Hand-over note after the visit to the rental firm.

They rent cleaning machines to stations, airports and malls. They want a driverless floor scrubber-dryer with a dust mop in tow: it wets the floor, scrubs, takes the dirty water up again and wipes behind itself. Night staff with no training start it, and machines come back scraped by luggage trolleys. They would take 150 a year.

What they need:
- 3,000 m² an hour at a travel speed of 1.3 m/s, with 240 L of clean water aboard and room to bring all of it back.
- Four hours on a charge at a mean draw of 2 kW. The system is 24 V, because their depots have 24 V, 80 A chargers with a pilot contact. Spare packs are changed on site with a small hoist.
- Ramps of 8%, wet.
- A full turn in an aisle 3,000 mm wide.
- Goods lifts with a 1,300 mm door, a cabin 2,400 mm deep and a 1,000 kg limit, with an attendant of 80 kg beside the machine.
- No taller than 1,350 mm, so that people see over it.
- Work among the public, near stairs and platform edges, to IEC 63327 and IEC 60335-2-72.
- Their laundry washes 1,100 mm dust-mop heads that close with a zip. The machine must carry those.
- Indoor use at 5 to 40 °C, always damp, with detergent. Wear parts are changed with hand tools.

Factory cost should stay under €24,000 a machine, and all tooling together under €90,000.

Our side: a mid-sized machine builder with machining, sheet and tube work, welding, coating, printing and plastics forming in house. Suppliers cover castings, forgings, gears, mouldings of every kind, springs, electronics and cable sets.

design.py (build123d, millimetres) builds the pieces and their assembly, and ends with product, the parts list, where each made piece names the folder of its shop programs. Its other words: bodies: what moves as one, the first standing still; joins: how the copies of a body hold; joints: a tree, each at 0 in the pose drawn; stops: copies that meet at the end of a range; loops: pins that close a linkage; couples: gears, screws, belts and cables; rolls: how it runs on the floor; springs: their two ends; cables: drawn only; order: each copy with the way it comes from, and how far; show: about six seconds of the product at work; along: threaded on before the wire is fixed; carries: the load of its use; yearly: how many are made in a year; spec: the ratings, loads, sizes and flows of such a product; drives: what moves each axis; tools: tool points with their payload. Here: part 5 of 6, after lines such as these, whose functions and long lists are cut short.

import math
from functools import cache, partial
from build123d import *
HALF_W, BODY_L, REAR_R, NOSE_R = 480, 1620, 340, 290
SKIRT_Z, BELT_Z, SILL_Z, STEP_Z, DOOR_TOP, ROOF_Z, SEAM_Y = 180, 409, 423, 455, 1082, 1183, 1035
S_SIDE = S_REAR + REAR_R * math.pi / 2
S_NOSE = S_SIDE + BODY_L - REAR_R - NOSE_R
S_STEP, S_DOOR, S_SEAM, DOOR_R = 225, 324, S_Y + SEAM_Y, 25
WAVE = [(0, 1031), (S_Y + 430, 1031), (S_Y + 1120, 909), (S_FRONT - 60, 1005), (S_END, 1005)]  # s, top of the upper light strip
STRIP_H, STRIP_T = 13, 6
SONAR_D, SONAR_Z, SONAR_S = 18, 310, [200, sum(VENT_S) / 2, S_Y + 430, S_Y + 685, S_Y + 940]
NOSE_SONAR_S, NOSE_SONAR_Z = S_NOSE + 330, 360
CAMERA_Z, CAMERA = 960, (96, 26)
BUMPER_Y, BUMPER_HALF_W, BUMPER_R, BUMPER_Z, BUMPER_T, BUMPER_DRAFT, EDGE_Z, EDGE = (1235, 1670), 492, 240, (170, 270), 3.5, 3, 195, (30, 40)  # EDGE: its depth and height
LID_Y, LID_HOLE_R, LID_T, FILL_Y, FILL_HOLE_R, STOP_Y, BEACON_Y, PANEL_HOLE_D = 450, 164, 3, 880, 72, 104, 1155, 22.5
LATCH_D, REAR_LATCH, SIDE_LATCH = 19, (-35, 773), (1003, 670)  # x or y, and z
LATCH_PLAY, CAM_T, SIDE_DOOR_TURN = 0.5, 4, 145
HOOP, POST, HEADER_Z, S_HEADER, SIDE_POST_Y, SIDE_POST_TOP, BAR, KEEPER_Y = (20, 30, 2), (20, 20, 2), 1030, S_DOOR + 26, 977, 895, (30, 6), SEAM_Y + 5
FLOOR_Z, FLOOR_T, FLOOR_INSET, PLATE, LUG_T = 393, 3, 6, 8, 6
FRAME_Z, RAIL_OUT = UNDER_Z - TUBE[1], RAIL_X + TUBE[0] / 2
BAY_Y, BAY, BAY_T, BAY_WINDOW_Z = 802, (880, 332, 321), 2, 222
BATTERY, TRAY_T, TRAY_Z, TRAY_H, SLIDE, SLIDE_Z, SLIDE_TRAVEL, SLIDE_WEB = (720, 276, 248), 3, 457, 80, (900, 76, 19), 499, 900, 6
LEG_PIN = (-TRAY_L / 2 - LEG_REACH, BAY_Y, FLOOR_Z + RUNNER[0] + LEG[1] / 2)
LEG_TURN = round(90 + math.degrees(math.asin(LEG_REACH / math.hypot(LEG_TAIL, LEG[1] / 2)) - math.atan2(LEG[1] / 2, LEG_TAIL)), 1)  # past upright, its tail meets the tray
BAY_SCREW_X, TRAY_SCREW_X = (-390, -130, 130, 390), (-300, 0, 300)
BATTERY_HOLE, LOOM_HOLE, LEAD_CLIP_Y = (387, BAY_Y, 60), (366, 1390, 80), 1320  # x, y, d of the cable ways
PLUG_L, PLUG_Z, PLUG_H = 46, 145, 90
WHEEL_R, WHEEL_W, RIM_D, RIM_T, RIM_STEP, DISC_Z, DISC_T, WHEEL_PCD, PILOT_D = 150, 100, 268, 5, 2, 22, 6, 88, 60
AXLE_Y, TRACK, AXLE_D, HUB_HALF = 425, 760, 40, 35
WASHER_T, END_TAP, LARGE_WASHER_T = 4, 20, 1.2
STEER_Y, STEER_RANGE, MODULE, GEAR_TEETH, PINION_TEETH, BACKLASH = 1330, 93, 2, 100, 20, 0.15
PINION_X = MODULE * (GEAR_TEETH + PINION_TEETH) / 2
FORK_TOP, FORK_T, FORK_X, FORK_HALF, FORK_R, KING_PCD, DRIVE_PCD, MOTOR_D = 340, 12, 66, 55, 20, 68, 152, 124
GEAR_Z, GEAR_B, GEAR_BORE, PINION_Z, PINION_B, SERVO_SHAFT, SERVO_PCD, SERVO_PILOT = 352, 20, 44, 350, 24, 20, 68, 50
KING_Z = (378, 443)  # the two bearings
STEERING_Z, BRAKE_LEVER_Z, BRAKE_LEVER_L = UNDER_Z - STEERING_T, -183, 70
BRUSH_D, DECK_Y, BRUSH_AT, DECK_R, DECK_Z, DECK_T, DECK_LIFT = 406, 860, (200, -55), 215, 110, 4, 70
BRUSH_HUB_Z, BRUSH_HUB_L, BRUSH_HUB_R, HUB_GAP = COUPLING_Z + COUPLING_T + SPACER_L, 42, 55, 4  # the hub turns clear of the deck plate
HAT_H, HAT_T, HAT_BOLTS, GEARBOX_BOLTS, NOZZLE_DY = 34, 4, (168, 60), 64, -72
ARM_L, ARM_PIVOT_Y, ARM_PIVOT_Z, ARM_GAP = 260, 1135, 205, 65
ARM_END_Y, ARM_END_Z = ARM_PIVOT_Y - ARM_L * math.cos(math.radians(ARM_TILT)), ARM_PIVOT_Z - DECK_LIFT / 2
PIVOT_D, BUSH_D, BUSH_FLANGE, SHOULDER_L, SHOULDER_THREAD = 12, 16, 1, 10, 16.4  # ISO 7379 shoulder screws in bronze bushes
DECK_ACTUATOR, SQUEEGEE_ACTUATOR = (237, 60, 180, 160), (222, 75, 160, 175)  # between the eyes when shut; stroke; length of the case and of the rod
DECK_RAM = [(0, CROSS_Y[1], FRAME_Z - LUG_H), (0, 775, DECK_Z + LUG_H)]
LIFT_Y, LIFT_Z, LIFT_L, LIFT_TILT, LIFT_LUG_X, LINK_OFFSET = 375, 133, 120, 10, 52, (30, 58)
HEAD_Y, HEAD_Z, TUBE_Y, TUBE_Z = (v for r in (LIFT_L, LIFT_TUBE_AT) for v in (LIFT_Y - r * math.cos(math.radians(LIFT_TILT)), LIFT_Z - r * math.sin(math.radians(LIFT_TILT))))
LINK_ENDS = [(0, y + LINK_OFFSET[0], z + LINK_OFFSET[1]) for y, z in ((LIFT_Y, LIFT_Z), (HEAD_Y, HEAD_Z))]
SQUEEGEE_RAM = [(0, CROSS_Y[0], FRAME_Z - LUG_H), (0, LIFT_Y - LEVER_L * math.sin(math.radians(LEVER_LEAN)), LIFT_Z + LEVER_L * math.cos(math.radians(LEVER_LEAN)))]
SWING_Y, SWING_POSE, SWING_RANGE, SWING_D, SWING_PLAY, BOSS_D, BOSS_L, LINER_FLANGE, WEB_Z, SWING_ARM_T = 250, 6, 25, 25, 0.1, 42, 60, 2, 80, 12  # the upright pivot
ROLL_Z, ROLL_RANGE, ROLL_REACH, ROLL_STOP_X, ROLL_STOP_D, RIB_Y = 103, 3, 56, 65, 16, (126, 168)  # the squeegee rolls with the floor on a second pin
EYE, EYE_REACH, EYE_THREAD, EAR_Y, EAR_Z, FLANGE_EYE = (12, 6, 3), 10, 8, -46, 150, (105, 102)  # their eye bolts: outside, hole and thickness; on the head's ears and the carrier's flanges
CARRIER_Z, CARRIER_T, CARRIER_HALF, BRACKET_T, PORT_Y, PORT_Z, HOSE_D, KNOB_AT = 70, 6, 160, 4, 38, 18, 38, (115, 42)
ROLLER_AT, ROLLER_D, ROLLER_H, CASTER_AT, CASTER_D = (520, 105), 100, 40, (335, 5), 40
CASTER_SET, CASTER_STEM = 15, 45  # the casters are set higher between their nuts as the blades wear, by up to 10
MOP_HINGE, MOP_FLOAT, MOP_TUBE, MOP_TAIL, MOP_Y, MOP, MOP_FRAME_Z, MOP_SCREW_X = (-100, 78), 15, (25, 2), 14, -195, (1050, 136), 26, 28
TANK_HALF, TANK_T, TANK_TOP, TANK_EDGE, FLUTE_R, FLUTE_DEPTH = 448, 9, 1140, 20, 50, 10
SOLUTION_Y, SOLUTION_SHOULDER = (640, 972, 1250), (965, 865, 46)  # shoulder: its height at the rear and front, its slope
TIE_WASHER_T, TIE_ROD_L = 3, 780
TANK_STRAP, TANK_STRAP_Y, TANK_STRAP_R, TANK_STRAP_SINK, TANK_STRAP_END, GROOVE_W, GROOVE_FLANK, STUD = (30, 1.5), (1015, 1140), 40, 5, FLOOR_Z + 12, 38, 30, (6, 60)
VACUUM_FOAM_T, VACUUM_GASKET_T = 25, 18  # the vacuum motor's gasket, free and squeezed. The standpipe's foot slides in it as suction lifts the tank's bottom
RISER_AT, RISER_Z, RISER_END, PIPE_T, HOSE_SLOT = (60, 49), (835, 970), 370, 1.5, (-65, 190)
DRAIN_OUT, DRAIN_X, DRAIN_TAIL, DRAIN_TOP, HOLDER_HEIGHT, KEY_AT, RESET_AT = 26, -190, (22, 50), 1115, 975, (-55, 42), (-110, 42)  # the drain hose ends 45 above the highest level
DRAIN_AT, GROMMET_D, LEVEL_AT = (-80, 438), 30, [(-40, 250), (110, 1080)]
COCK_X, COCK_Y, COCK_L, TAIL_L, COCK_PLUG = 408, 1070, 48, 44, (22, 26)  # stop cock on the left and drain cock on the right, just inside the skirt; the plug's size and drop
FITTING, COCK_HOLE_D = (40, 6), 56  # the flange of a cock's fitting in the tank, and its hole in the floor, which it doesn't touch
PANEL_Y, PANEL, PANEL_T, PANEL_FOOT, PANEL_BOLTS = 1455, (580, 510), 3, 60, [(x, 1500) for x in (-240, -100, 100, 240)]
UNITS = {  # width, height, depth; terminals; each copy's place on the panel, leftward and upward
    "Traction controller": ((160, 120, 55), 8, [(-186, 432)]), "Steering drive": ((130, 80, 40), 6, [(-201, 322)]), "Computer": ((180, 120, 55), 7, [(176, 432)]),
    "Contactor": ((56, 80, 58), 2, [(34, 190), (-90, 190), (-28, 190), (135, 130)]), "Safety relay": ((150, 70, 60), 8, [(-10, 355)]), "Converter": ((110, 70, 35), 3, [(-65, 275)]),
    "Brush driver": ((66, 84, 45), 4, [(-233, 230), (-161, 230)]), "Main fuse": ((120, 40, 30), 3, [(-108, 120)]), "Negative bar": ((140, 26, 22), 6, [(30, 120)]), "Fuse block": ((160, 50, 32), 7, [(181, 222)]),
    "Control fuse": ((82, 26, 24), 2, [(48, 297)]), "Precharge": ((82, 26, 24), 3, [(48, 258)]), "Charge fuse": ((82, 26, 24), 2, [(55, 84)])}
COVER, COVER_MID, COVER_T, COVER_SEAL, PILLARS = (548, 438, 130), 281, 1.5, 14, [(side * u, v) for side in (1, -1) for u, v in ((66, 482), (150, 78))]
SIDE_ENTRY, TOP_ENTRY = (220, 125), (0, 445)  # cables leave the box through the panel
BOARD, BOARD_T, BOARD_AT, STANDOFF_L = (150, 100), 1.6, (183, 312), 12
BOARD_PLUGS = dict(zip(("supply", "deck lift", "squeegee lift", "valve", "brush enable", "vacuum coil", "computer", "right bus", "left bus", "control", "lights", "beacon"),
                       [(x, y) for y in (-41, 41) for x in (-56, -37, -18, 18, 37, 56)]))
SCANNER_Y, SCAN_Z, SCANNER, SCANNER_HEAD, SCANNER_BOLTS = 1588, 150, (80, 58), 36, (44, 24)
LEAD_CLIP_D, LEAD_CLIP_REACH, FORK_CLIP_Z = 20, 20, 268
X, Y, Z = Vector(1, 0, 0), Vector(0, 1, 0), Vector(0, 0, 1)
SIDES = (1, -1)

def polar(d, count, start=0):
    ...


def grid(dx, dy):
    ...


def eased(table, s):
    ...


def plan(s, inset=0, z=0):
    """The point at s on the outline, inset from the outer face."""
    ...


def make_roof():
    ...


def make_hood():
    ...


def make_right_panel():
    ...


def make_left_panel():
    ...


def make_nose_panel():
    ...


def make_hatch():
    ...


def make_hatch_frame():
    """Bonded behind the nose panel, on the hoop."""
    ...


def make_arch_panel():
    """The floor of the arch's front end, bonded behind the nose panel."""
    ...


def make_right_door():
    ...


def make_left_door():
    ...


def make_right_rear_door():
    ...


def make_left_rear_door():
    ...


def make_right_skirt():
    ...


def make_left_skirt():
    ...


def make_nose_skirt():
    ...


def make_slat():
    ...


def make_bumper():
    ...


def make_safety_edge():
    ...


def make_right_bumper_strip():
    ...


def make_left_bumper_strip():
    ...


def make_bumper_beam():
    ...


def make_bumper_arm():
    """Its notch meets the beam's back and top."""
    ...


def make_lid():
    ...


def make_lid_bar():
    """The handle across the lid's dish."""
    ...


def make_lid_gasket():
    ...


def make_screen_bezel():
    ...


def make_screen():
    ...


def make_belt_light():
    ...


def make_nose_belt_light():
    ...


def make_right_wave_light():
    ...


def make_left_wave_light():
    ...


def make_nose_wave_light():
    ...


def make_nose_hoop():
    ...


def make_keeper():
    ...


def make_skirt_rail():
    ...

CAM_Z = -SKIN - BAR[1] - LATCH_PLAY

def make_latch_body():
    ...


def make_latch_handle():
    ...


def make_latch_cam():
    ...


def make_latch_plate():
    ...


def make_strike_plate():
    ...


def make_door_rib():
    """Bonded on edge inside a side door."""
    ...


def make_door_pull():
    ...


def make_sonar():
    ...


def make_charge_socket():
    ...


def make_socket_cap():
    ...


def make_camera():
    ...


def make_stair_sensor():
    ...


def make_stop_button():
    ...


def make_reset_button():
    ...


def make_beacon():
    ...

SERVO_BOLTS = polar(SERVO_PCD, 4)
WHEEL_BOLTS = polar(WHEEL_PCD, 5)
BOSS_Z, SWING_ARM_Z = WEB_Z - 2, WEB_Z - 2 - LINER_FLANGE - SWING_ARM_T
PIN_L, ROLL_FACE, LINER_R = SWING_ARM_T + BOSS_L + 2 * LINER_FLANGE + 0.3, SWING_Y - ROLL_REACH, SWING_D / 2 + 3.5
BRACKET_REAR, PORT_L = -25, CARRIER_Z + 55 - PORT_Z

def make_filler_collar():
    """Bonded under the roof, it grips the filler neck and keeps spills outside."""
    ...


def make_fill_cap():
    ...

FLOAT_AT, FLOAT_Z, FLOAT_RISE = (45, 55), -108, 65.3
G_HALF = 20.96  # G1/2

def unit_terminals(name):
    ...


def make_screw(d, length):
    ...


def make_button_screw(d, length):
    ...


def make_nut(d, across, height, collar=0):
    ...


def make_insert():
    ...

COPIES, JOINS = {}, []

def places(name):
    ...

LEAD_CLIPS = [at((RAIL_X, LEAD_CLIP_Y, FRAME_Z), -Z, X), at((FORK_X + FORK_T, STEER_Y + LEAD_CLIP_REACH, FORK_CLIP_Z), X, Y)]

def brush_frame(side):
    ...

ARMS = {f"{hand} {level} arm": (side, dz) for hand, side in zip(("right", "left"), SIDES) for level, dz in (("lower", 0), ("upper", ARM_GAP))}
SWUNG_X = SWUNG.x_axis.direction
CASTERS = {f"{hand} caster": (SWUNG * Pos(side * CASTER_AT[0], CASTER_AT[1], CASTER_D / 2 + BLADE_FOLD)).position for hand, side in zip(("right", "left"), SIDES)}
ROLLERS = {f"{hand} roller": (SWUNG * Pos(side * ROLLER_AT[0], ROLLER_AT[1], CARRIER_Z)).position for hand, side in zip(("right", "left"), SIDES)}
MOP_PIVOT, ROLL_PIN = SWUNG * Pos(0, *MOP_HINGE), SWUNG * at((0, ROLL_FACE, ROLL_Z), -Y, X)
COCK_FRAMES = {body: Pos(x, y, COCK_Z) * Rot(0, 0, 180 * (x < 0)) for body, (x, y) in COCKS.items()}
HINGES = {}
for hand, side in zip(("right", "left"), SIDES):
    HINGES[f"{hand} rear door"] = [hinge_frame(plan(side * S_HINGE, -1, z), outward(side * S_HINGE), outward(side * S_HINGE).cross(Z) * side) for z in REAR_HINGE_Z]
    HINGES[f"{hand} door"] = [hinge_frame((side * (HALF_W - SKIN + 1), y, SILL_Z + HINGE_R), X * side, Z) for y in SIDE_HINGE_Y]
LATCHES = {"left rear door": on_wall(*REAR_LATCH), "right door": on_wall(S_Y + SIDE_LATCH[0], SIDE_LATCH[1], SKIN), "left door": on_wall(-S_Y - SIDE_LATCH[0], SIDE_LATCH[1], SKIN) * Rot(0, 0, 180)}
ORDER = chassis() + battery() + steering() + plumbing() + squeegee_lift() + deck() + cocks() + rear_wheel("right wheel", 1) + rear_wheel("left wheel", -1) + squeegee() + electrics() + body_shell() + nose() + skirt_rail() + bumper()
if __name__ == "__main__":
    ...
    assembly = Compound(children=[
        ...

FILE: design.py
        *[spot * make_reset_button() for spot in places("Reset button")],  # Reset button
        *[spot * make_nut(22, 28, 6) for spot in places("Panel nut")],  # Panel nut
        *[spot * make_roof() for spot in places("Roof")],  # Roof
        *[spot * make_filler_collar() for spot in places("Filler collar")],  # Filler collar
        *[spot * make_right_skirt() for spot in places("Right skirt")],  # Right skirt
        *[spot * make_right_panel() for spot in places("Right panel")],  # Right panel
        *[spot * make_slat() for spot in places("Slat")],  # Slat
        *[spot * make_right_wave_light() for spot in places("Right wave light")],  # Right wave light
        *[spot * make_left_skirt() for spot in places("Left skirt")],  # Left skirt
        *[spot * make_skirt_rail() for spot in places("Skirt rail")],  # Skirt rail
        *[spot * make_button_screw(5, 20) for spot in places("Rail screw")],  # Rail screw
        *[spot * make_left_panel() for spot in places("Left panel")],  # Left panel
        *[spot * make_left_wave_light() for spot in places("Left wave light")],  # Left wave light
        *[spot * make_belt_light() for spot in places("Belt light")],  # Belt light
        *[spot * make_door_pull() for spot in places("Door pull")],  # Door pull
        *[spot * make_stop_button() for spot in places("Stop button")],  # Stop button
        *[spot * make_right_rear_door() for spot in places("Right rear door")],  # Right rear door
        *[spot * make_right_door() for spot in places("Right door")],  # Right door
        *[spot * make_left_rear_door() for spot in places("Left rear door")],  # Left rear door
        *[spot * make_left_door() for spot in places("Left door")],  # Left door
        *[spot * make_latch_body() for spot in places("Latch body")],  # Latch body
        *[spot * make_latch_handle() for spot in places("Latch handle")],  # Latch handle
        *[spot * make_nut(LATCH_D, 24, 5) for spot in places("Latch nut")],  # Latch nut
        *[spot * make_latch_cam() for spot in places("Latch cam")],  # Latch cam
        *[spot * make_latch_plate() for spot in places("Latch plate")],  # Latch plate
        *[spot * make_strike_plate() for spot in places("Strike plate")],  # Strike plate
        *[spot * make_door_rib() for spot in places("Door rib")],  # Door rib
        *[spot * make_button_screw(5, 12) for spot in places("Latch screw")],  # Latch screw
        *[spot * make_sonar() for spot in places("Sonar")],  # Sonar

        *[spot * make_charge_socket() for spot in places("Charge socket")],  # Charge socket
        *[spot * make_socket_cap() for spot in places("Socket cap")],  # Socket cap
        *[spot * make_lid_gasket() for spot in places("Lid gasket")],  # Lid gasket
        *[spot * make_lid() for spot in places("Lid")],  # Lid
        *[spot * make_lid_bar() for spot in places("Lid bar")],  # Lid bar
        *[spot * make_fill_cap() for spot in places("Fill cap")],  # Fill cap
        *[spot * make_nose_hoop() for spot in places("Nose hoop")],  # Nose hoop
        *[spot * make_nose_skirt() for spot in places("Nose skirt")],  # Nose skirt
        *[spot * make_nose_panel() for spot in places("Nose panel")],  # Nose panel
        *[spot * make_hatch_frame() for spot in places("Hatch frame")],  # Hatch frame
        *[spot * make_insert() for spot in places("Hatch insert")],  # Hatch insert
        *[spot * make_hatch() for spot in places("Hatch")],  # Hatch
        *[spot * make_hood() for spot in places("Hood")],  # Hood
        *[spot * make_bumper() for spot in places("Bumper")],  # Bumper
        *[spot * make_bumper_beam() for spot in places("Bumper beam")],  # Bumper beam
        *[spot * make_bumper_arm() for spot in places("Bumper arm")],  # Bumper arm
        *[spot * make_screw(10, 30) for spot in places("Bumper screw")],  # Bumper screw
        *[spot * make_safety_edge() for spot in places("Safety edge")],  # Safety edge
        *[spot * make_right_bumper_strip() for spot in places("Right bumper strip")],  # Right bumper strip
        *[spot * make_left_bumper_strip() for spot in places("Left bumper strip")],  # Left bumper strip
        *[spot * make_nose_belt_light() for spot in places("Nose belt light")],  # Nose belt light
        *[spot * make_nose_wave_light() for spot in places("Nose wave light")],  # Nose wave light
        *[spot * make_keeper() for spot in places("Keeper")],  # Keeper
        *[spot * make_arch_panel() for spot in places("Arch panel")],  # Arch panel
        *[spot * make_screen_bezel() for spot in places("Screen bezel")],  # Screen bezel
        *[spot * make_screen() for spot in places("Screen")],  # Screen
        *[spot * make_camera() for spot in places("Camera")],  # Camera
        *[spot * make_stair_sensor() for spot in places("Stair sensor")],  # Stair sensor
        *[spot * make_beacon() for spot in places("Beacon")],  # Beacon
    ])


def made(material, finish, *names, **words):
    return {name: {"folder": name.lower().replace(" ", "_"), "material": material, **({"finish": finish} if finish else {}), **words} for name in names}


def bought(what, finish, **pieces):
    """Pieces of one bought part or unit: name = grams, or (grams, threads)."""
    specs = {name.replace("_", " "): spec if isinstance(spec, tuple) else (spec, []) for name, spec in pieces.items()}
    return {name: {"bought": what, "finish": finish, "grams": grams, **({"threads": threads} if threads else {})} for name, (grams, threads) in specs.items()}


def standard(what, *names, **words):
    return {name: {"bought": what, **words} for name in names}


def of(material, pieces):
    return {name: {**piece, "material": material} for name, piece in pieces.items()}


def thread(male, d, start, end, pitch=None):
    return {"male": male, "d": d, "pitch": pitch or {4: 0.7, 5: 0.8, 6: 1, 8: 1.25, 10: 1.5}[d], "from": list(start), "to": list(end)}


def tapped(d, points, z0, z1):
    return [thread(False, d, (x, y, z0), (x, y, z1)) for x, y in points]


MAGENTA, CHARCOAL, BLACK, WHITE, RUBBER, UNIT = "#9a2a6c paint", "#1c1d2e paint", "#202124 paint", "#e4ded8 paint", "black rubber", "#303236 plastic"
S235, STAINLESS, ALUMINIUM = "mild steel S235", "stainless steel 304", "aluminium 6061-T6"
ORIGIN, DISC_BRUSH, MOP_HEAD = [(0, 0)], "disc brush 16 inch, nylon tufts, with three drive pegs and a steel ring", "dust mop head 1100 mm with zip"
PIECES = {
    **made("ABS", MAGENTA, "Roof", "Hood", "Lid", "Lid bar", "Hatch", "Right panel", "Left panel", "Nose panel", "Arch panel", "Right door", "Left door", "Right rear door", "Left rear door"),
    **made("ABS", CHARCOAL, "Right skirt", "Left skirt", "Nose skirt"),
    **made("ABS", "#3c3c46 paint", "Bumper"),
    **made("ABS", "#d8d2cc plastic", "Slat", "Post pad", "Pipe stay", "Hatch frame", "Door rib"),
    **made("PA12", MAGENTA, "Screen bezel"),
    **made("PA12", "black plastic", "Mop swivel"),
    **made("HDPE", "#c9ccd0 plastic", "Recovery tank", "Solution tank", "Upright tie", "Level tie", "Tie boss"),
    **made("PVC", "grey plastic", "Standpipe"),
    **made("acetal (POM)", "#55575c plastic", "End roller"),
    **made(S235, BLACK, "Rail", "Cross member", "Outrigger", "Floor", "Steering plate", "Axle hanger", "Deck hanger", "Axle lug", "Actuator lug", "Tank rib", "Bumper bracket", "Bumper arm", "Bumper beam", "Battery bay", "Battery tray",
           "Hoop", "Nose hoop", "Header", "Rear post", "Side post", "Mullion", "Keeper", "Hose holder", "Wheel disc", "Deck plate", "Deck lug", "Slotted lug", "Deck arm", "Motor bracket", "Lift arm", "Lift lever", "Link lug", "Scanner bracket", "Pinion guard",
           "Skirt stay", "Skirt rail", "Socket plate", "Tank cleat", "Tray leg", "Leg lug", "Leg runner"),
    **made("structural steel S355", BLACK, "Rear axle", "Fork", "Lift tube"),
    **made(S235, "#55575c paint", "Deck band"),
    **made(S235, "#b4b4b8 paint", "Rim", inside=BLACK),
    **made(S235, WHITE, "Swing boss", "Head lug", "Carrier rib", "Roll stop", "Mop bracket", "Mop tube"),
    **made("structural steel S355", WHITE, "Carrier", "Swing head", "Swing arm", "Roll plate"),
    **made(S235, "zinc steel", "Wheel spacer", "Kingpin spacer", "End washer", "Kingpin washer", "Latch cam", "Electrical panel"),
    **made("steel C45", "blackened steel", "Kingpin", "Steering gear", "Pinion"),
    **made(STAINLESS, None, "Squeegee top", "Rear wall", "Front wall", "Rear strap", "Front strap", "Suction port", "Riser", "Inlet pipe", "Tie washer", "Latch plate", "Strike plate", "Clevis pin", "Link pin", "Coupling spacer", "Centring spring",
           "Swing pin", "Tank strap"),
    **made(ALUMINIUM, None, "Steering housing", "Brush hub", "Brush holder", "Mop frame"),
    **made("aluminium 5052-H32", None, "Cover"),
    **made(ALUMINIUM, "#2a2a2e paint", "Rear hub"),
    **made("phosphor bronze", None, "Pivot bush", "Swing bush"),
    **made("rubber NR", "#34343a rubber", "Tyre", "Rear blade", "Front blade", "Splash skirt", "Coupling disc", "Thrust ring", "Filler collar"),
    **made("foam", RUBBER, "Lid gasket", "Vacuum gasket", "Cover gasket", "Fan gasket"),  # closed-cell EPDM
    **made("FR4", None, "Control board"),
    **bought("wheel motor 24 V 1000 W with 30:1 gearbox, spring brake with hand release, and two-channel encoder", UNIT, Traction_motor=(15500, tapped(8, polar(DRIVE_PCD, 6), -FORK_X, 13 - FORK_X)), Traction_encoder=120,
             Traction_brake=(1400, [thread(False, 8, (-44, 0, BRAKE_LEVER_Z), (-30, 0, BRAKE_LEVER_Z))]), Traction_hub=(2400, tapped(8, WHEEL_BOLTS, DISC_Z, DISC_Z - 14.5))),
    **bought("hand release lever M8 with knob", "red plastic", Brake_lever=(45, [thread(True, 8, (0, 0, 0), (0, 0, -12))])),
    **bought("servo motor 24 V 200 W with 50:1 planetary gearbox", UNIT, Steering_servo=(3500, tapped(6, SERVO_BOLTS, 0, 12)), Servo_shaft=(220, tapped(8, ORIGIN, PINION_Z + 0.5, PINION_Z + 0.5 + END_TAP))),
    **bought("brush motor 24 V 550 W with 15:1 right-angle gearbox, 200 rpm", UNIT, Brush_motor=(10500, tapped(6, grid(GEARBOX_BOLTS, GEARBOX_BOLTS), 0, 14)), Brush_shaft=(420, tapped(8, ORIGIN, BRUSH_HUB_Z + 0.5, BRUSH_HUB_Z + 0.5 + END_TAP))),
    **bought("linear actuator 24 V 70 W 2000 N IP66, 60 mm stroke, 237 mm shut, self-locking, with end switches", "aluminium", Actuator_case=1500, Actuator_rod=280),
    **bought("linear actuator 24 V 70 W 2000 N IP66, 75 mm stroke, 222 mm shut, self-locking, with end switches", "aluminium", Squeegee_actuator_case=1450, Squeegee_actuator_rod=300),
    **bought("two-channel safety absolute magnetic encoder, CANopen Safety, 24 V", UNIT, Steering_encoder=180),
    **bought("three-stage vacuum motor 24 V 600 W 17 kPa with thermal cut-out", "zinc steel", Vacuum_motor=2900, Vacuum_impeller=300),
    **bought("LiFePO4 battery pack 24 V 360 Ah with protection board, 250 A fuse, thermistor and 350 A plug", "#35507a paint", Battery=86000),
    **bought("three-member telescopic slide 900 mm, 76 x 19, full extension, 200 kg a pair, with end stops, lock-in and lock-out", "zinc steel", Slide_outer=(2230, tapped(6, [(x, 0) for x in BAY_SCREW_X], 0, SLIDE_WEB)), Slide_middle=1910,
             Slide_inner=(1380, tapped(6, [(x, 0) for x in TRAY_SCREW_X], SLIDE[2], SLIDE[2] - SLIDE_WEB))),
    **of("LDPE", bought("ribbed insert for 25 x 20 tube", "black plastic", Leg_foot=4)),
    **bought("traction motor controller 24 V 150 A, CANopen, with safe torque off", UNIT, Traction_controller=1300),
    **bought("servo drive 24 V 30 A, CANopen, with safe torque off", UNIT, Steering_drive=450),
    **bought("fanless navigation computer 12 V 30 W with inertial unit and radio", "aluminium", Computer=1500),
    **bought("contactor 250 A with mirror contact, coil 24 V 8 W", UNIT, Contactor=560),
    **bought("precharge relay 24 V with 10 ohm 50 W resistor and 5 A fuse", UNIT, Precharge=80),
    **bought("DC motor driver 24 V 35 A, 60 A for 10 s, with soft start, current limit, stall cut-out and safe enable input", UNIT, Brush_driver=330),
    **bought("configurable two-channel safety relay 24 V with speed and angle monitor, a latching emergency stop and a self-resetting protective stop", "yellow plastic", Safety_relay=480),
    **bought("isolated converter 24 V to 12 V 100 W", "aluminium", Converter=380),
    **bought("filter fan 120 x 25, 24 V 5 W IP55, 160 m3/h free, with washable mat", "black plastic", Fan=210),
    **bought("fuse 200 A in its holder", UNIT, Main_fuse=140),
    **bought("fuse 100 A in its holder", UNIT, Charge_fuse=60),
    **bought("fuse block 250 A: 100 A traction, 2 x 40 A brushes, 40 A vacuum, 30 A steering, 10 A control board", UNIT, Fuse_block=260),
    **bought("fuse 15 A in its holder", UNIT, Control_fuse=35),
    **bought("key switch 22 mm 24 V 20 A IP67: off, automatic, manual", "chrome", Key_switch=(70, [thread(True, 22, (0, 0, 0), (0, 0, -14), 1.5)])),
    **bought("push button 22 mm IP67", "#2a5ad0 plastic", Reset_button=(30, [thread(True, 22, (0, 0, 0), (0, 0, -14), 1.5)])),
    **bought("busbar 250 A on its insulator", UNIT, Negative_bar=180),
    **bought("safety laser scanner 24 V 6 W, 270 degrees, 5 m protective field, two OSSD outputs", UNIT, Scanner=(800, tapped(4, grid(*SCANNER_BOLTS), 0, -8))),
    **bought("depth camera 5 V 3 W", "black plastic", Camera=160),
    **bought("infrared drop sensor 24 V with OSSD output", UNIT, Drop_sensor=30),
    **bought("safety time-of-flight distance sensor 24 V 2 W, 4 m, with OSSD outputs and cascade input", "black plastic", Stair_sensor=90),
    **bought("spacer bolt M5 x 130, male and female", "zinc steel", Pillar=(55, [thread(True, 5, (0, 0, 0), (0, 0, -12)), *tapped(5, ORIGIN, COVER[2], COVER[2] - 12)])),
    **bought("rubber-lined cable clip DIN 3016, 20 mm", STAINLESS, Lead_clip=12),
    **bought("ultrasonic sensor 24 V 0.5 W, RS-485, snap-in, 18 mm", "#3c3c4c plastic", Sonar=14),
    **bought("ultrasonic level sensor 24 V 0.5 W, RS-485, 20 mm", UNIT, Level_sensor=18),
    **bought("touch screen 10 inch 12 V 8 W", "#6fa6e8 plastic", Screen=480),
    **bought("emergency stop button 22 mm, two break contacts", "#d8402c plastic", Stop_button=(50, [thread(True, 22, (0, 0, 0), (0, 0, -14), 1.5)])),
    **bought("LED beacon 24 V 3 W", "#f6a81c plastic", Beacon=(70, [thread(True, 22, (0, 0, 0), (0, 0, -14), 1.5)])),
    **bought("panel nut M22x1.5", "black plastic", Panel_nut=(3, [thread(False, 22, (0, 0, 0), (0, 0, 6), 1.5)])),
    **bought("charging socket 24 V 80 A with pilot contact", "black plastic", Charge_socket=70), **of("rubber EPDM", bought("sealing cap for the charging socket", RUBBER, Socket_cap=12)),
    **of("TPU", bought("LED strip 24 V 5 W a metre, potted in polyurethane, cut to length", "#a9b4ff plastic", Belt_light=190, Nose_belt_light=130, Right_wave_light=75, Left_wave_light=75, Nose_wave_light=130)),
    **of("rubber EPDM", bought("contact safety edge 40 x 30, two-channel, 15 mm overtravel", RUBBER, Safety_edge=700)),
    **of("rubber EPDM", bought("rubbing strip 20 x 6, cut to length", RUBBER, Right_bumper_strip=36, Left_bumper_strip=36)),
    **of("rubber EPDM", {**bought("lipped tank grommet for 50 mm pipe", RUBBER, Standpipe_grommet=16), **bought("lipped tank grommet for 38 mm pipe", RUBBER, Riser_grommet=13), **bought("lipped tank grommet for 20 mm pipe", RUBBER, Small_grommet=8),
                           **bought("open cable grommet for an 80 mm hole", RUBBER, Loom_grommet=9), **bought("open cable grommet for a 60 mm hole", RUBBER, Battery_grommet=7),
                           **bought("drain hose 38 mm with cap", RUBBER, Drain_hose=280)}),
    **bought("bowl strainer G1/2", "grey plastic", Filter=(170, [thread(False, G_HALF, (42, 0, -28), (28, 0, -28), 1.814), thread(False, G_HALF, (0, 0, 0), (0, 0, -14), 1.814)])),
    **of("HDPE", bought("spin-weld tank fitting G1/2", "grey plastic", Tank_fitting=(9, [thread(False, G_HALF, (0, 0, -FITTING[1]), (0, 0, TANK_T), 1.814)]))),
    **bought("polypropylene plug cock G1/2 with wing handle", "grey plastic", Cock_body=(45, [thread(True, G_HALF, (0, 0, z), (0, 0, end), 1.814) for z, end in ((0, 12), (-COCK_L, -COCK_L - 12))]), Cock_plug=14),
    **bought("polypropylene hose tail G1/2 female to 16 mm", "grey plastic", Hose_tail=(10, [thread(False, G_HALF, (0, 0, 0), (0, 0, -14), 1.814)])),
    **bought("direct-acting solenoid valve G1/2 24 V 8 W with two barbed hose tails", UNIT, Valve=(260, [thread(True, G_HALF, (0, 0, 0), (-12, 0, 0), 1.814)])),
    **bought("snap-in hose nozzle 9 mm", "grey plastic", Nozzle=4),
    **bought("ball float shut-off for 50 mm pipe", "grey plastic", Float_cage=190, Float_ball=12),
    **bought("debris basket with spring cuff for 38 mm pipe", "grey plastic", Basket=45),
    **bought("long elbow with clamp cuff for 38 mm pipe", "grey plastic", Inlet_elbow=50),
    **of("HDPE", bought("spin-weld elbow with 32 mm hose barb", "grey plastic", Drain_elbow=60)),
    **bought("stainless worm-drive hose clip 25 to 40 mm", STAINLESS, Hose_clip=22),
    **of("TPE", bought("vented push-in filler cap 88 mm", "#9a2a6c plastic", Fill_cap=90)),
    **bought(DISC_BRUSH, "#26262c plastic", Brush=1900), **of("stainless steel 430", bought(DISC_BRUSH, "steel", Brush_ring=220)),
    **of("fabric", {**bought(MOP_HEAD, "#2a46c0 fabric", Mop_sleeve=250), **bought(MOP_HEAD, "#eadfe0 fabric", Mop_fringe=650, Mop_zip=15)}),
    **bought("rigid stem caster 40 mm, M10x45", "#3a3a40 plastic", Caster_fork=(80, [thread(True, 10, (0, 0, 0), (0, 0, CASTER_STEM))]), Caster_wheel=25),
    **bought("turnbuckle link M10: two clevis heads DIN 71752 10x20 on a left- and right-hand stud, with lock nuts", "zinc steel", Pitch_link=210),
    **bought("stainless eye bolt M4x8 for tension springs", STAINLESS, Spring_eye=(4, [thread(True, 4, (0, 0, 0), (0, 0, -EYE_THREAD))])),
    **bought("star knob M8x25", "black plastic", Knob=(40, [thread(True, 8, (0, 0, 0), (0, 0, -25))])),
    **of(S235, {**bought("weld-on hinge 60 mm", BLACK, Rear_hinge_leaf=26, Rear_hinge_wing=46), **bought("weld-on torque hinge 60 mm, 2 N m", BLACK, Side_hinge_leaf=26, Side_hinge_wing=52)}),
    **bought("quarter-turn latch with lever and detent", "chrome", Latch_body=(22, [thread(True, LATCH_D, (0, 0, 0), (0, 0, -9.5), 1)]), Latch_handle=(110, tapped(5, ORIGIN, CAM_Z - CAM_T + 0.2, 2))),
    **bought("flush rivet nut M5", "zinc steel", Rivet_nut=(2, tapped(5, ORIGIN, 4, 12))),  # drawn without the bulge that grips the sheet
    **of(STAINLESS, bought("stainless weld nut DIN 929 M8", STAINLESS, Weld_nut=(6, tapped(8, ORIGIN, 0, 6.5)))),
    **bought("stainless washer ISO 7093 M5", STAINLESS, Large_washer=1.5),
    **bought(f"spacer 10 x 5.3 x {VACUUM_GASKET_T}", "zinc steel", Vacuum_spacer=8),
    **bought("socket cap screw ISO 4762 M8x20 with nylon locking patch", "zinc steel", End_screw=(13, [thread(True, 8, (0, 0, 0), (0, 0, -20))])),
    **bought("lock nut M19x1", "zinc steel", Latch_nut=(8, [thread(False, LATCH_D, (0, 0, 0), (0, 0, 5), 1)])),
    **bought("recessed door pull 190 mm", "#5a1840 plastic", Door_pull=55),
    **bought("ball bearing 6207-2RS, 35 x 72 x 17", "steel", Kingpin_bearing_inner_ring=90, Kingpin_bearing_outer_ring=200),
    **bought("parallel key DIN 6885 B 6x6x20", "steel", Servo_key=6),
    **bought("parallel key DIN 6885 B 8x7x32", "steel", Brush_key=14),
    **bought("stainless shoulder screw ISO 7379 12x10, M10", STAINLESS, Pivot_screw=(38, [thread(True, 10, (0, 0, -SHOULDER_L), (0, 0, -SHOULDER_L - SHOULDER_THREAD))])),
    **bought("stainless shoulder screw ISO 7379 12x40, M10", STAINLESS, Roller_screw=(60, [thread(True, 10, (0, 0, -ROLLER_H), (0, 0, -ROLLER_H - SHOULDER_THREAD))])),
    **standard("BEARING 6205", "Wheel bearing inner ring", "Wheel bearing outer ring"),
    # Screws without a lock nut go in with medium thread locker on the wheels, the steering and the deck
    **standard("ISO4762 M10x30", "Bumper screw"), **standard("ISO4762 M10x25", "Housing screw"), **standard("ISO4762 M8x40", "Gear screw"), **standard("ISO4762 M8x30", "Coupling screw", finish=STAINLESS), **standard("ISO4762 M8x25", "Drive screw"),
    **standard("ISO4762 M8x20", "Bracket screw"), **standard("ISO4762 M8x20", "Wheel screw", finish="blackened steel"), **standard("ISO4762 M6x20", "Servo screw"),
    **standard("ISO4762 M6x16", "Gearbox screw"), **standard("ISO4762 M5x35", "Vacuum screw"), **standard("ISO4762 M5x16", "Small screw"), **standard("ISO4762 M4x8", "Fan screw"), **standard("CLINCH M4", "Clinch nut"),
    **standard("ISO4762 M4x12", "Encoder screw"), **standard("ISO4762 M4x10", "Scanner screw"), **standard("ISO4762 M3x6", "Board screw"),
    **standard("ISO7380 M6x8", "Slide screw"), **standard("ISO7380 M5x16", "Skirt screw", "Mop screw", finish=STAINLESS), **standard("ISO7380 M5x12", "Blade screw", "Latch screw", finish=STAINLESS), **standard("ISO7380 M5x10", "Guard screw"),
    **standard("ISO7380 M5x10", "Cover screw", finish=STAINLESS), **standard("ISO7380 M5x20", "Rail screw", finish="blackened steel"),
    **standard("ROD M{}x{}".format(*STUD), "Strap stud", finish=STAINLESS), **standard("ISO7089 M6", "Strap washer", finish=STAINLESS), **standard("ISO7040 M6", "Strap nut", finish=STAINLESS),
    **standard("ISO7040 M10", "Lock nut", finish=STAINLESS), **standard("ISO4035 M10", "Jam nut"), **standard("ISO7040 M8", "Bracket nut"), **standard("ISO7040 M5", "Skirt nut", finish=STAINLESS), **standard("ISO7089 M8", "Coupling washer", finish=STAINLESS),
    **standard(f"ROD M8x{TIE_ROD_L}", "Tie rod", finish=STAINLESS), **standard("ISO2338 10x16", "Stop pin"), **standard("DIN6799 8", "Pin clip"), **standard("INSERT M5x6", "Hatch insert"), **standard("STANDOFF M3x12", "Standoff"), **standard("MAGNET 12x3", "Encoder magnet"), **standard("MAGNET 20x8", "Brush magnet"),
}


def hinge(name, on, moves, point, axis, **words):
    return {"name": name, "type": "hinge", "on": on, "moves": moves, "at": list(point), "axis": list(axis), **words}


def ram_joints(name, ram, sizes, lifts_by):
    """lifts_by: 1 if the rod runs out to lift, -1 if in. At 0 the tool just touches the floor. At work the rod runs on to its end switch, and the tool floats by its weight."""
    base, tip = map(Vector, ram)
    ends = sorted(round((eyes - (tip - base).length) * lifts_by, 1) for eyes in (sizes[0], sizes[0] + sizes[1]))
    return [hinge(f"{name} actuator pivot", "frame", f"{name} actuator", base, X),
            {"name": f"{name} lift", "type": "slide", "on": f"{name} actuator", "moves": f"{name} actuator rod", "at": list(tip), "axis": list((tip - base).normalized() * lifts_by), "range": ends}]


DECK_JOINTS, SQUEEGEE_JOINTS = ram_joints("deck", DECK_RAM, DECK_ACTUATOR, -1), ram_joints("squeegee", SQUEEGEE_RAM, SQUEEGEE_ACTUATOR, 1)
DECK_STROKE, SQUEEGEE_STROKE = DECK_JOINTS[1]["range"][1], SQUEEGEE_JOINTS[1]["range"][1]
ARM_X = RAIL_OUT + PLATE + SHOULDER_L / 2
DOORS = {"left rear door": (90, "left rear door", ["Latch cam-1", "Mullion-1"]), "right rear door": (90, "left rear door", ["Latch handle-1", "Strike plate-1"]),
         "right door": (SIDE_DOOR_TURN, "right door", ["Side hinge leaf-1", "Side hinge wing-1"]), "left door": (SIDE_DOOR_TURN, "left door", ["Side hinge leaf-5", "Side hinge wing-5"])}
JOINTS = [
    hinge("steering", "frame", "fork", (0, STEER_Y, KING_Z[0]), Z, range=[-STEER_RANGE, STEER_RANGE]),
    hinge("steering pinion", "frame", "pinion", (PINION_X, STEER_Y, FLOOR_Z), Z),
    hinge("traction", "fork", "drive wheel", (0, STEER_Y, WHEEL_R), -X),
    *(hinge(f"{hand} wheel", "frame", f"{hand} wheel", (side * TRACK / 2, AXLE_Y, WHEEL_R), -X) for hand, side in zip(("right", "left"), SIDES)),
    *DECK_JOINTS,
    *(hinge(body, "frame", body, (side * ARM_X, ARM_PIVOT_Y, ARM_PIVOT_Z + dz), X) for body, (side, dz) in ARMS.items()),
    hinge("deck level", "right lower arm", "deck", (ARM_X, ARM_END_Y, ARM_END_Z), X),
    *(hinge(f"{hand} brush", "deck", f"{hand} brush", brush_frame(side).position + Z * (DECK_Z + HAT_H), Z * -side) for hand, side in zip(("right", "left"), SIDES)),
    *SQUEEGEE_JOINTS,
    hinge("lift arm", "frame", "lift arm", (0, LIFT_Y, LIFT_Z), X),
    hinge("pitch link", "frame", "pitch link", LINK_ENDS[0], X),
    hinge("squeegee level", "lift arm", "swing head", (0, HEAD_Y, HEAD_Z), X),
    hinge("squeegee swing", "swing head", "swing arm", (0, SWING_Y, BOSS_Z + BOSS_L / 2), Z, range=[-SWING_RANGE - SWING_POSE, SWING_RANGE - SWING_POSE], holds_by="load"),
    hinge("squeegee roll", "swing arm", "squeegee", (ROLL_PIN * Pos(0, 0, PIN_L / 2)).position, ROLL_PIN.z_axis.direction, range=[-ROLL_RANGE, ROLL_RANGE], holds_by="load", after={"squeegee lift": SQUEEGEE_STROKE}),
    hinge("mop hinge", "squeegee", "mop", MOP_PIVOT.position, -SWUNG_X, range=[-MOP_FLOAT, MOP_FLOAT], holds_by="load", after={"squeegee lift": SQUEEGEE_STROKE}),
    hinge("vacuum", "frame", "impeller", places("Vacuum impeller")[0].position - Z * 120, Z),
    {"name": "float", "type": "slide", "on": "frame", "moves": "float", "at": list(places("Float ball")[0].position), "axis": [0, 0, 1], "range": [0, FLOAT_RISE], "holds_by": "load"},
    *(hinge(body, "frame", body, frame.position - Z * COCK_PLUG[1], X, range=[0, 90], holds_by=[f"Cock body-{k}", f"Cock plug-{k}"]) for k, (body, frame) in enumerate(COCK_FRAMES.items(), 1)),
    *({"name": body, "type": "slide", "on": on, "moves": body, "at": [0, BAY_Y, SLIDE_Z], "axis": [-1, 0, 0], "range": [0, SLIDE_TRAVEL / 2], "after": {"left door latch": 90, "left door": SIDE_DOOR_TURN}, "holds_by": pair}
      for on, body, pair in (("frame", "front slide", ["Slide outer-1", "Slide middle-1"]), ("frame", "rear slide", ["Slide outer-2", "Slide middle-2"]), ("front slide", "battery tray", ["Slide middle-1", "Slide inner-1"]))),
    hinge("tray leg", "battery tray", "tray leg", LEG_PIN, Y, range=[0, LEG_TURN], holds_by=["Leg runner-1", "Tray leg-1"],
          after={"left door latch": 90, "left door": SIDE_DOOR_TURN, **dict.fromkeys(("front slide", "rear slide", "battery tray"), SLIDE_TRAVEL / 2)}),
    *(hinge(body, "squeegee", body, p, -SWUNG_X) for body, p in CASTERS.items()),
    *(hinge(body, "squeegee", body, p, Z) for body, p in ROLLERS.items()),
    *(hinge(door, "frame", door, HINGES[door][0].position, -HINGES[door][0].z_axis.direction, range=[0, angle], after={f"{latched} latch": 90}, holds_by=pair) for door, (angle, latched, pair) in DOORS.items()),
    *(hinge(f"{door} latch", door, f"{door} latch", frame.position, -frame.z_axis.direction, range=[0, 90], holds_by=[f"Latch body-{k + 1}", f"Latch handle-{k + 1}"]) for k, (door, frame) in enumerate(LATCHES.items())),
]
BODIES = {"frame": []}
for piece_name, copies_of in COPIES.items():
    for number, (body_name, _) in enumerate(copies_of, 1):
        BODIES.setdefault(body_name, []).append(f"{piece_name}-{number}")

# Electrics
# Rails: 24 V from the battery, 50 mm2, through the 200 A main fuse and two 250 A main contactors in series to the fuse block; a precharge relay fills the drives' capacitors before the contactors close.
#   Rated loads add up to 150 A. The computer starts brushes and vacuum one after the other and holds the sum to 250 A, which fuse, pack, plug and contactors bear.
#   24 V switched, from the fuse block: traction controller (100 A), each brush driver (40 A), vacuum contactor (40 A), steering drive (30 A) and the control board's power half (10 A): lifts, valve, brush enable and vacuum coil.
#   24 V 15 A through the control fuse and the key switch, live through every stop and while charging: converter, fan (0.2 A), safety relay, and through that the scanner and the stair and drop sensors;
#     and the control board's signal half (5 A): its controller, the light strips, the beacon and the sensor bus (1 A).
#   12 V 8 A from the converter: computer, and through it screen and camera (5 V). 5 V 0.5 A on the control board. All returns meet on the negative bar.
#   Charging, 80 A, 25 mm2: socket, 100 A fuse, charge contactor, main fuse. The socket is dead until the charger's pilot closes that contactor, whose mirror contact locks the safety relay open.
# Traction motor (50 A, 120 A peak): traction controller, 2 x 16 mm2; its brake (1 A) and encoder: the controller's brake output and encoder input, one lead each.
# Steering servo (11 A, 30 A peak) and steering encoder: steering drive, one cable each; a second cable takes the encoder's two channels to the safety relay. Both drives hang on the computer's CAN bus.
# Brush motors (28 A, 60 A peak each): a soft-starting, current-limited driver each, 2 x 6 mm2. Vacuum motor (25 A): vacuum contactor, 2 x 6 mm2.
# Lift actuators (3 A): the board's H-bridges. Valve, brush enable, vacuum coil, light strips and beacon: its low-side switches. Sonars and level sensors: its RS-485 bus, chained.
#   The valve is pulsed, longer as the level falls, for an even dose. The board, the safety relay, the scanner, the camera and the screen each have a cable to the computer.
# Stop button, safety edge, scanner, stair sensors and drop sensors are wired to the safety relay, which also reads the traction and steering encoders and the contactors' mirror contacts.
#   Protective stop, from the scanner: the relay takes the torque off both drives, the brake falls in, and it breaks the brush drivers' enable line. The main contactors stay closed, and the board shuts the valve.
#     It resets itself: when the field has been clear for 2 s, the beacon warns and the machine goes on.
#   Emergency stop, from the stop button, the edge, a stair or drop sensor, or overspeed: the relay also opens both main contactors. Only the reset button closes them again; lights, beacon and sensors stay on.
#   From 1.3 m/s, at 780 kg on a wet floor, the stop takes 870 mm and 0.15 s before that: 1070 mm. The scanner's protective field reaches 1300 mm past the bumper, 150 mm above the floor.
#     The stair sensors' spots lie 1430 mm ahead of the front wheel at x = 95, and 2420 mm ahead of the rear wheels at x = 510.
#   The relay picks the scanner's field and the speed by the steering angle, so that no part swings sideways at more than 0.3 m/s: 1.3 m/s up to 9 degrees, 0.3 m/s at 45 and 0.2 m/s at full lock.
#     0.3 m/s stops in 45 + 46 = 91 mm, within the 220 mm by which the drop sensors lead their wheels.
#   Close to an obstacle, with the field cut short, it allows 0.07 m/s, which stops in 10.5 + 2.5 = 13 mm: within the edge's 15 mm of overtravel.
#   Driverless, the relay allows no reverse: the machine turns on the spot. With the key at manual it backs at 0.07 m/s, only while the reset button is held. With no power, the brake's lever frees the wheel.
# Grey and blue cables hold all the cores of their unit. Each lead to a motor, the body or the nose ends in a keyed plug that isn't drawn; the nose's lie over the panel, reached through the hatch
RED, BLUE, GREY = "red rubber", "blue rubber", "grey rubber"
BEND_RATIO, LOOM_PITCH, LANE_Z, ROOF_LANE_Z = 3.3, 14, 302, 1160
CABLES = []


def course(d, corners, body):
    """Points and directions along corners, each rounded to BEND_RATIO diameters."""
    p = [Vector(c) for c in corners]
    ways = [(b - a).normalized() for a, b in zip(p, p[1:])]
    marks = [(p[0], ways[0])]
    for corner, a, b in zip(p[1:], ways, ways[1:]):
        cut = BEND_RATIO * d * math.tan(math.radians(a.get_angle(b)) / 2)
        marks += [(corner - a * cut, a), (corner + b * cut, b)] * (cut > 0.5)
    return [[body, [round(v, 1) for v in point], [round(v, 4) for v in way]] for point, way in [*marks, (p[-1], ways[-1])]]


def cable(d, finish, corners, body=None, beyond=()):
    """A cable along corners of the frame; then, after a free span, along corners of a moving body."""
    CABLES.append({"d": d, "finish": finish, "through": course(d, corners, "frame") + (course(d, beyond, body) if body else [])})


def terminal(name, number, copy=0):
    return (places(name)[copy] * Pos(*unit_terminals(name)[number], UNITS[name][0][2])).position


def pilot(name, copy):
    """Where a unit's coil or enable lead goes in."""
    return (places(name)[copy] * Pos(0, 14, UNITS[name][0][2] - 8)).position


def plug(name):
    return (places("Control board")[0] * Pos(*BOARD_PLUGS[name], BOARD_T + 7)).position


def out_to(d, start, depth, x, z):
    """Straight out from a terminal to a depth before the panel, then square along the panel to x and z."""
    y = PANEL_Y + depth
    knee = [(start.X, y, z)] if min(abs(x - start.X), abs(z - start.Z)) > 2 * BEND_RATIO * d else []
    return [start, (start.X, y, start.Z), *knee, (x, y, z)]


def link(d, finish, start, end, depth):
    cable(d, finish, [*out_to(d, start, depth, end.X, end.Z), end])


def loom(d, start, depth, side, column, row, until=None):
    """From a terminal through a side entry, down through the floor, and back along its lane under the outriggers."""
    up, out = (column - 1.5) * LOOM_PITCH, (row - 1.5) * LOOM_PITCH
    entry_x, entry_z, x, y, z = side * (SIDE_ENTRY[0] + out), FLOOR_Z + SIDE_ENTRY[1] + up, side * (LOOM_HOLE[0] + up), LOOM_HOLE[1] + out, LANE_Z - out
    return [*out_to(d, start, depth, entry_x, entry_z), (entry_x, y, entry_z), (x, y, entry_z), (x, y, z), *[(x, until, z)] * bool(until)]


def behind_panel(d, start, depth, column, row, rise_to=None):
    """From a terminal through the top entry, and up behind the panel."""
    x, up = (column - 1.5) * LOOM_PITCH, (row - 1.5) * LOOM_PITCH
    y, z = PANEL_Y - 50 + up, FLOOR_Z + TOP_ENTRY[1] + up
    return [*out_to(d, start, depth, x, z), (x, y, z), *[(x, y, rise_to)] * bool(rise_to)]


def spot_of(copy, *point):
    name, _, number = copy.rpartition("-")
    return (places(name)[int(number) - 1] * Pos(*point)).position


def lead_of(copy, point, way, length):
    """The last straight of a lead that enters a piece at a point, against a way out."""
    return [spot_of(copy, *(Vector(point) + way * length)), spot_of(copy, *point)]

def wire_supply():
    main, block_, bar, relay = (partial(terminal, name) for name in ("Main fuse", "Fuse block", "Negative bar", "Safety relay"))
    plug_foot = TRAY_Z + TRAY_T + PLUG_Z - PLUG_H / 2
    for finish, start, depth, row, dy in ((RED, main(2), 78, 3, -9), (RUBBER, bar(0), 66, 2, 9)):
        way = loom(13, start, depth, 1, 3, row, BAY_Y + dy)
        cable(13, finish, [*way, (*way[-1][:2], plug_foot)])
    for d, finish, start, depth, row, point in ((10, RED, terminal("Charge fuse", 1), 66, 2, (-9, -5)), (10, RUBBER, bar(5), 80, 3, (9, -15)), (4, GREY, pilot("Contactor", 3), 66, 0, (0, 18))):
        end = spot_of("Charge socket-1", *point, -24)
        cable(d, finish, [*loom(d, start, depth, -1, 2, row, end.Y), end])
    for d, finish, start, end, depth in (
            (13, RED, main(0), terminal("Contactor", 1), 114), (13, RED, terminal("Contactor", 0), terminal("Contactor", 0, 1), 118), (13, RED, terminal("Contactor", 1, 1), block_(0), 106),
            (4, RED, main(1), terminal("Precharge", 0), 62), (4, RED, terminal("Precharge", 2), block_(0), 62),
            (10, RED, terminal("Charge fuse", 0), terminal("Contactor", 1, 3), 92), (10, RED, terminal("Contactor", 0, 3), main(0), 92),
            (9, RED, block_(1), terminal("Traction controller", 7), 104), (9, RUBBER, bar(1), terminal("Traction controller", 6), 88),
            (6, RED, block_(2), terminal("Brush driver", 3), 116), (6, RUBBER, bar(2), terminal("Brush driver", 2), 124),
            (6, RED, block_(3), terminal("Brush driver", 3, 1), 108), (6, RUBBER, bar(2), terminal("Brush driver", 2, 1), 70),
            (6, RED, block_(4), terminal("Contactor", 1, 2), 112), (5, RED, block_(5), terminal("Steering drive", 5), 112), (5, RUBBER, bar(3), terminal("Steering drive", 4), 64),
            (4, RED, block_(6), plug("supply") + X * 2.5, 126), (4, RUBBER, bar(4), plug("supply") - X * 2.5, 64),
            (4, RED, terminal("Converter", 0), plug("control") + X * 2.5, 102), (4, RUBBER, bar(4), plug("control") - X * 2.5, 58),
            (4, RED, main(1), terminal("Control fuse", 0), 76), (4, RUBBER, bar(3), terminal("Converter", 1), 76),
            (5, GREY, terminal("Converter", 2), terminal("Computer", 0), 78), (4, GREY, terminal("Converter", 0), relay(2), 120),
            (4, GREY, relay(5), pilot("Contactor", 0), 82), (4, GREY, relay(1), pilot("Contactor", 1), 84), (4, GREY, relay(7), pilot("Contactor", 3), 82), (4, GREY, relay(6), terminal("Precharge", 1), 76),
            (5, GREY, relay(0), terminal("Traction controller", 5), 114), (4, GREY, relay(0), terminal("Steering drive", 3), 96), (4, BLUE, relay(7), terminal("Computer", 1), 84),
            (4, GREY, plug("brush enable"), relay(6), 70), (4, GREY, relay(1), pilot("Brush driver", 1), 70),
            (4, GREY, pilot("Brush driver", 1), pilot("Brush driver", 0), 74), (4, GREY, plug("vacuum coil"), pilot("Contactor", 2), 126),
            (5, BLUE, plug("computer"), terminal("Computer", 3), 72), (5, BLUE, terminal("Computer", 2), terminal("Traction controller", 4), 120),
            (5, BLUE, terminal("Traction controller", 4), terminal("Steering drive", 2), 76)):
        link(d, finish, start, end, depth)
    link(4, GREY, terminal("Converter", 1), spot_of("Fan-1", 0, 12, 0), 96)
    for column, (finish, start, depth, copy, dy) in enumerate(((RED, terminal("Control fuse", 1), 68, "Key switch-1", -3), (RED, terminal("Converter", 0), 126, "Key switch-1", 3), (GREY, relay(3), 96, "Reset button-1", 0))):
        last, k = lead_of(copy, (0, dy, -36), -Z, 35 + 5 * column), 6 * column - 6
        x, y = (BAR[0] / 2 + RISER_AT[0] - HOSE_D / 2) / 2, KEY_AT[1] + k
        cable(4, finish, [*behind_panel(4, start, depth, column, 1, 1000), (k - 150, 1270, ROOF_LANE_Z), (k - 195, 640, ROOF_LANE_Z), (k - 195, 160 + k, ROOF_LANE_Z), (x, y, 1060), (x, y, last[0].Z), *last])


def wire_drives():
    # The wheel's four leads are clipped to the rail and to the fork, with a level loop of 420 mm between: the clips are 185 mm apart straight ahead, and 295 at full lock
    rail, fork = ((clip * Pos(-LEAD_CLIP_REACH, 0, LEAD_CLIP_D / 2 + 2)).position for clip in LEAD_CLIPS)
    for k, (d, finish, depth, dx, dz, copy, drop, reach) in enumerate(((9, RED, 102, 4.6, 2.5, "Traction motor-1", 59, 87.5), (9, RUBBER, 100, -4.6, 2.5, "Traction motor-1", 59, 87.5),
                                                                       (5, GREY, 92, 2.6, -5.5, "Traction brake-1", 43.9, -BRAKE_LEVER_Z), (5, BLUE, 92, -2.6, -5.5, "Traction encoder-1", 25.8, 203))):
        *way, (x, y, _) = loom(d, terminal("Traction controller", 3 - k), depth, 1, k // 2, k % 2)
        z, end = rail.Z + dz, spot_of(copy, -dx, -drop, -reach)
        loop = [(x, y, z), (rail.X + dx, y, z), (rail.X + dx, 1200 - dx, z), (185 - dx, 1200 - dx, z), (185 - dx, 1280, z)]
        tail = [(fork.X - dz, end.Y, 228), (end.X, end.Y, 228)] * (d < 9)
        cable(d, finish, way + loop, "fork", [(fork.X + 35, end.Y, z), (fork.X - dz, end.Y, z), *tail, end])
    for d, finish, start, depth, column, row, copy, point, out in ((8, RUBBER, terminal("Steering drive", 1), 100, 2, 0, "Steering servo-1", (0, 44, 170), Y), (5, BLUE, terminal("Steering drive", 0), 120, 0.8, 0, "Steering encoder-1", (-8, 0, 32), Z),
                                                                   (5, GREY, terminal("Safety relay", 4), 106, 1.2, 0, "Steering encoder-1", (8, 0, 32), Z)):
        last = lead_of(copy, point, out, 40)
        cable(d, finish, [*behind_panel(d, start, depth, column, row, 720), (last[0].X, last[0].Y, 640), *last])
    for k, (finish, dx, depths) in enumerate(((RED, 4, (112, 108, 78)), (RUBBER, -4, (124, 116, 100)))):
        for copy, (side, until) in enumerate(((1, 1190), (-1, 590))):
            way = loom(6, terminal("Brush driver", 1 - k, copy), depths[copy], side, 0, 2 + k, until - k * LOOM_PITCH)
            cable(6, finish, [*way, (side * 290, *way[-1][1:])], "deck", lead_of(f"Brush motor-{copy + 1}", (dx - 30, 264, 80), Y, 12))
        way, last = loom(6, terminal("Negative bar", 4) if k else terminal("Contactor", 0, 2), depths[2], -1, 0, k, 640 - k * LOOM_PITCH), lead_of("Vacuum motor-1", (-42, 2 * dx, -150), -X, 110 + 2 * dx)
        cable(6, finish, [*way, (last[0].X, *way[-1][1:]), *last])
    for k, (name, copy, depth) in enumerate((("squeegee", "Squeegee actuator case-1", 124), ("deck", "Actuator case-1", 116))):
        way, last = loom(7, plug(f"{name} lift"), depth, 1, 1, 3 - k, 666 + k * LOOM_PITCH), lead_of(copy, (67, 0, 44), X, 15)
        x, z = 240 - k * LOOM_PITCH, way[-1][2]
        cable(7, GREY, [*way, (x, way[-1][1], z), (x, last[0].Y, z), (170, last[0].Y, z)], f"{name} actuator", last)
    end = spot_of("Valve-1", 25, -16, -5)
    cable(5, GREY, [*loom(5, plug("valve"), 48, -1, 2, 1, end.Y), end])


def wire_sensors():
    relay, computer, count = partial(terminal, "Safety relay"), partial(terminal, "Computer"), len(SONAR_S)
    for k, (side, hand, depth, column) in enumerate(((1, "right", 54, 2), (-1, "left", 118, 1))):
        backs = [lead_of(f"Sonar-{n}", (0, 0, -20), -Z, 18) for n in (2 * count + k + 1, *range((k + 1) * count, k * count, -1))]
        *way, (x, y, _) = loom(4, plug(f"{hand} bus"), depth, side, column, 3)
        cable(4, BLUE, [*way, (x, y, NOSE_SONAR_Z), (x, 1490, NOSE_SONAR_Z), *backs[0]])
        nose_corner = [plan(side * (S_NOSE + s), 34, z) for s, z in ((210, 340), (90, 320), (-30, SONAR_Z))]
        rear_corner = [[plan(side * s, 38, SONAR_Z) for s in spots] for spots in ((S_SIDE - 40, SONAR_S[1] + 110), [SONAR_S[0] + 95])]
        for first, second, between in zip(backs, backs[1:], (nose_corner, [], [], *rear_corner)):
            cable(4, BLUE, [*first[::-1], *between, *second])
    for copy, side, depth, column, row in (("Drop sensor-1", -1, 96, 3, 3), ("Drop sensor-2", 1, 84, 3, 1)):
        (*way, (x, y, _)), last = loom(4, relay(4), depth, side, column, row), lead_of(copy, (0, 10, 14), Y, 16)
        cable(4, GREY, [*way, *((side * u, v, last[0].Z) for u, v in ((abs(x), y), *[(412, y + 25)] * (y < LOOM_HOLE[1]), (330, last[0].Y))), *last])
    for copy, side, depth, column, row, until in (("Drop sensor-3", -1, 102, 1, 0, 340), ("Drop sensor-4", 1, 90, 2, 0, 340), ("Drop sensor-5", -1, 108, 1, 1, 780), ("Drop sensor-6", 1, 78, 2, 1, 780)):
        way, last = loom(4, relay(4), depth, side, column, row, until), lead_of(copy, (0, -10, 14), -Y, 50)
        cable(4, GREY, [*way, *[(last[0].X, until - 30, way[-1][2])] * row, *last])
    for d, finish, start, depth, row, z, drop in ((6, BLUE, computer(6), 78, 2, 350, 18), (5, GREY, relay(6), 90, 1, 338, 36)):
        (*way, (x, y, _)), last = loom(d, start, depth, -1, 3, row), lead_of("Scanner-1", (-SCANNER[0] / 2, -15, -drop), -X, 40 + drop / 2)
        cable(d, finish, [*way, (x, y, z), (-415, y + 35, z), (-310, 1527, z), (-180, 1527, z), (last[0].X, last[0].Y, z), *last])
    (*way, (x, y, _)), lane, front = loom(4, relay(2), 90, 1, 3, 0), RAIL_OUT + 2 * PLATE + 4, BUMPER_Y[1] - 2
    cable(4, GREY, [*way, (x, y, 335), (408, y, 310), (408, y, 250), *((lane, v, z) for v, z in ((1440, 245), (1595, 200), (1595, BUMPER_Z[0] - 8), (front, BUMPER_Z[0] - 8), (front, BUMPER_Z[0] + 8)))])
    level = [lead_of(f"Level sensor-{k}", (0, 0, 3), Z, ROOF_LANE_Z - TANK_TOP - 5.5) for k in (1, 2)]
    cable(4, BLUE, [*behind_panel(4, plug("right bus"), 96, 2, 2, 1040), (90, 1270, ROOF_LANE_Z), *level[1]])
    cable(4, BLUE, [*level[1][::-1], (185, 640, ROOF_LANE_Z), (185, 330, ROOF_LANE_Z), (110, LEVEL_AT[0][1], ROOF_LANE_Z), *level[0]])
    stop = lead_of("Stop button-1", (0, 0, -36), -Z, 24)
    cable(6, GREY, [*behind_panel(6, relay(3), 112, 3, 2, 1000), (150, 1270, ROOF_LANE_Z), (196, 640, ROOF_LANE_Z), (196, 180, ROOF_LANE_Z), (130, STOP_Y, stop[0].Z), *stop])
    beacon = lead_of("Beacon-1", (0, 0, -14), -Z, 16)
    cable(4, GREY, [*behind_panel(4, plug("beacon"), 90, 1, 2, 1080), (0, 1280, beacon[0].Z), *beacon])
    cable(7, BLUE, [*behind_panel(7, computer(4), 78, 0, 2, 940), (-200, 1400, 975), *lead_of("Screen-1", (0, 0, -22), -Z, 32)])
    for finish, start, depth, column, copy, back in ((BLUE, computer(5), 82, 1, "Camera-1", 28), (GREY, relay(5), 84, 0, "Stair sensor-1", 40), (GREY, relay(1), 114, 3, "Stair sensor-2", 40)):
        cable(5, finish, [*behind_panel(5, start, depth, column, 3, CAMERA_Z), *lead_of(copy, (0, 0, -back), -Z, 40)])
    for k, side in enumerate(SIDES, 1):  # each outer stair sensor is cascaded through the inner one
        cable(4, GREY, [*lead_of(f"Stair sensor-{k}", (side * 12, 0, -40), -Z, 16)[::-1], *lead_of(f"Stair sensor-{k + 2}", (0, 0, -40), -Z, 16)])
    wave_z = eased(WAVE, S_SEAM) - STRIP_H / 2
    for side, z, x, depth, column, row in ((1, BELT_Z - STRIP_H / 2, HALF_W - 28, 100, 3, 0), (1, wave_z, HALF_W - 22, 108, 3, 1), (-1, wave_z, HALF_W - 22, 88, 0, 0)):  # the strips are fed through the seam
        way, lane = behind_panel(2, plug("lights"), depth, column, row), max(z, SILL_Z + 25)
        flank = [(side * 420, *way[-1][1:]), (side * x, SOLUTION_Y[2] + 20, lane), (side * x, SEAM_Y, lane), *[(side * x, SEAM_Y, z)] * (z < SILL_Z)]
        for finish, apart in ((RED, 1.2), (RUBBER, -1.2)):
            cable(2, finish, [Vector(p) + (X + Z) * apart for p in (*way, *flank, (side * (HALF_W + 2.5), SEAM_Y, z))])


def lay_hoses():
    # The suction hose has push-on cuffs and the solution hoses have spring clips; they are left out
    # The suction hose is 765 mm long and hangs free in a bow behind the rear doors: its ends are from 655 mm apart, lifted, to 740 at full swing
    x, y = RISER_AT
    cable(HOSE_D + 6, "grey rubber", [(x, y, RISER_Z[0]), (x, y, RISER_Z[0] - 70), (x + 105, y - 4, 520), (x + 105, y, 470)], "squeegee", lead_of("Suction port-1", (0, 0, PORT_L), Z, 10))
    tails = [lead_of("Valve-1", (70, dy, 0), X, length)[::-1] for dy, length in ((8, 65), (-8, 45))]
    nozzles = [lead_of(f"Nozzle-{k}", (0, 0, 26), Z, 15) for k in (1, 2)]
    under_lane = [[*tail, (tail[1].X, tail[1].Y, 238), (x, tail[1].Y, 238)] for tail, x in zip(tails, (-190, -240))]
    cable(11, "clear", [*under_lane[0], (-60, 1090, 316), (92, 990, 316), (92, 700, 316), (170, 700, 316)], "deck", nozzles[0])
    cable(11, "clear", [*under_lane[1], (-200, 1160, 262), (-200, 1090, 262)], "deck", nozzles[1])


wire_supply()
wire_drives()
wire_sensors()
lay_hoses()

product = {
    "name": "Driverless floor scrubber-dryer",
    "yearly": 150,
    "pieces": PIECES,
    "bodies": BODIES,
    "joins": JOINS,
    "joints": JOINTS,
    "stops": [*({"joint": "squeegee swing", "at": side * SWING_RANGE - SWING_POSE, "between": ["Roll plate-1", "Swing head-1"]} for side in SIDES),
              *({"joint": "squeegee roll", "at": side * ROLL_RANGE, "between": ["Roll stop-1", "Roll plate-1"]} for side in SIDES),
              *({"joint": "mop hinge", "at": side * MOP_FLOAT, "between": ["Mop swivel-1", "Mop tube-1"]} for side in SIDES),
              {"joint": "tray leg", "at": LEG_TURN, "between": ["Tray leg-1", "Battery tray-1"]}],
    "loops": [*({"between": [body, "deck"], "at": [side * ARM_X, ARM_END_Y, ARM_END_Z + dz], "axis": [1, 0, 0]} for body, (side, dz) in list(ARMS.items())[1:]),
              {"between": ["pitch link", "swing head"], "at": list(LINK_ENDS[1]), "axis": [1, 0, 0]},
              # These two pins run in slots. They are listed at the slots' ends, where the weight keeps them until the floor takes it
              {"between": ["deck actuator rod", "deck"], "at": list(DECK_RAM[1]), "axis": [1, 0, 0]},
              {"between": ["squeegee actuator rod", "lift arm"], "at": list(SQUEEGEE_RAM[1]), "axis": [1, 0, 0]}],
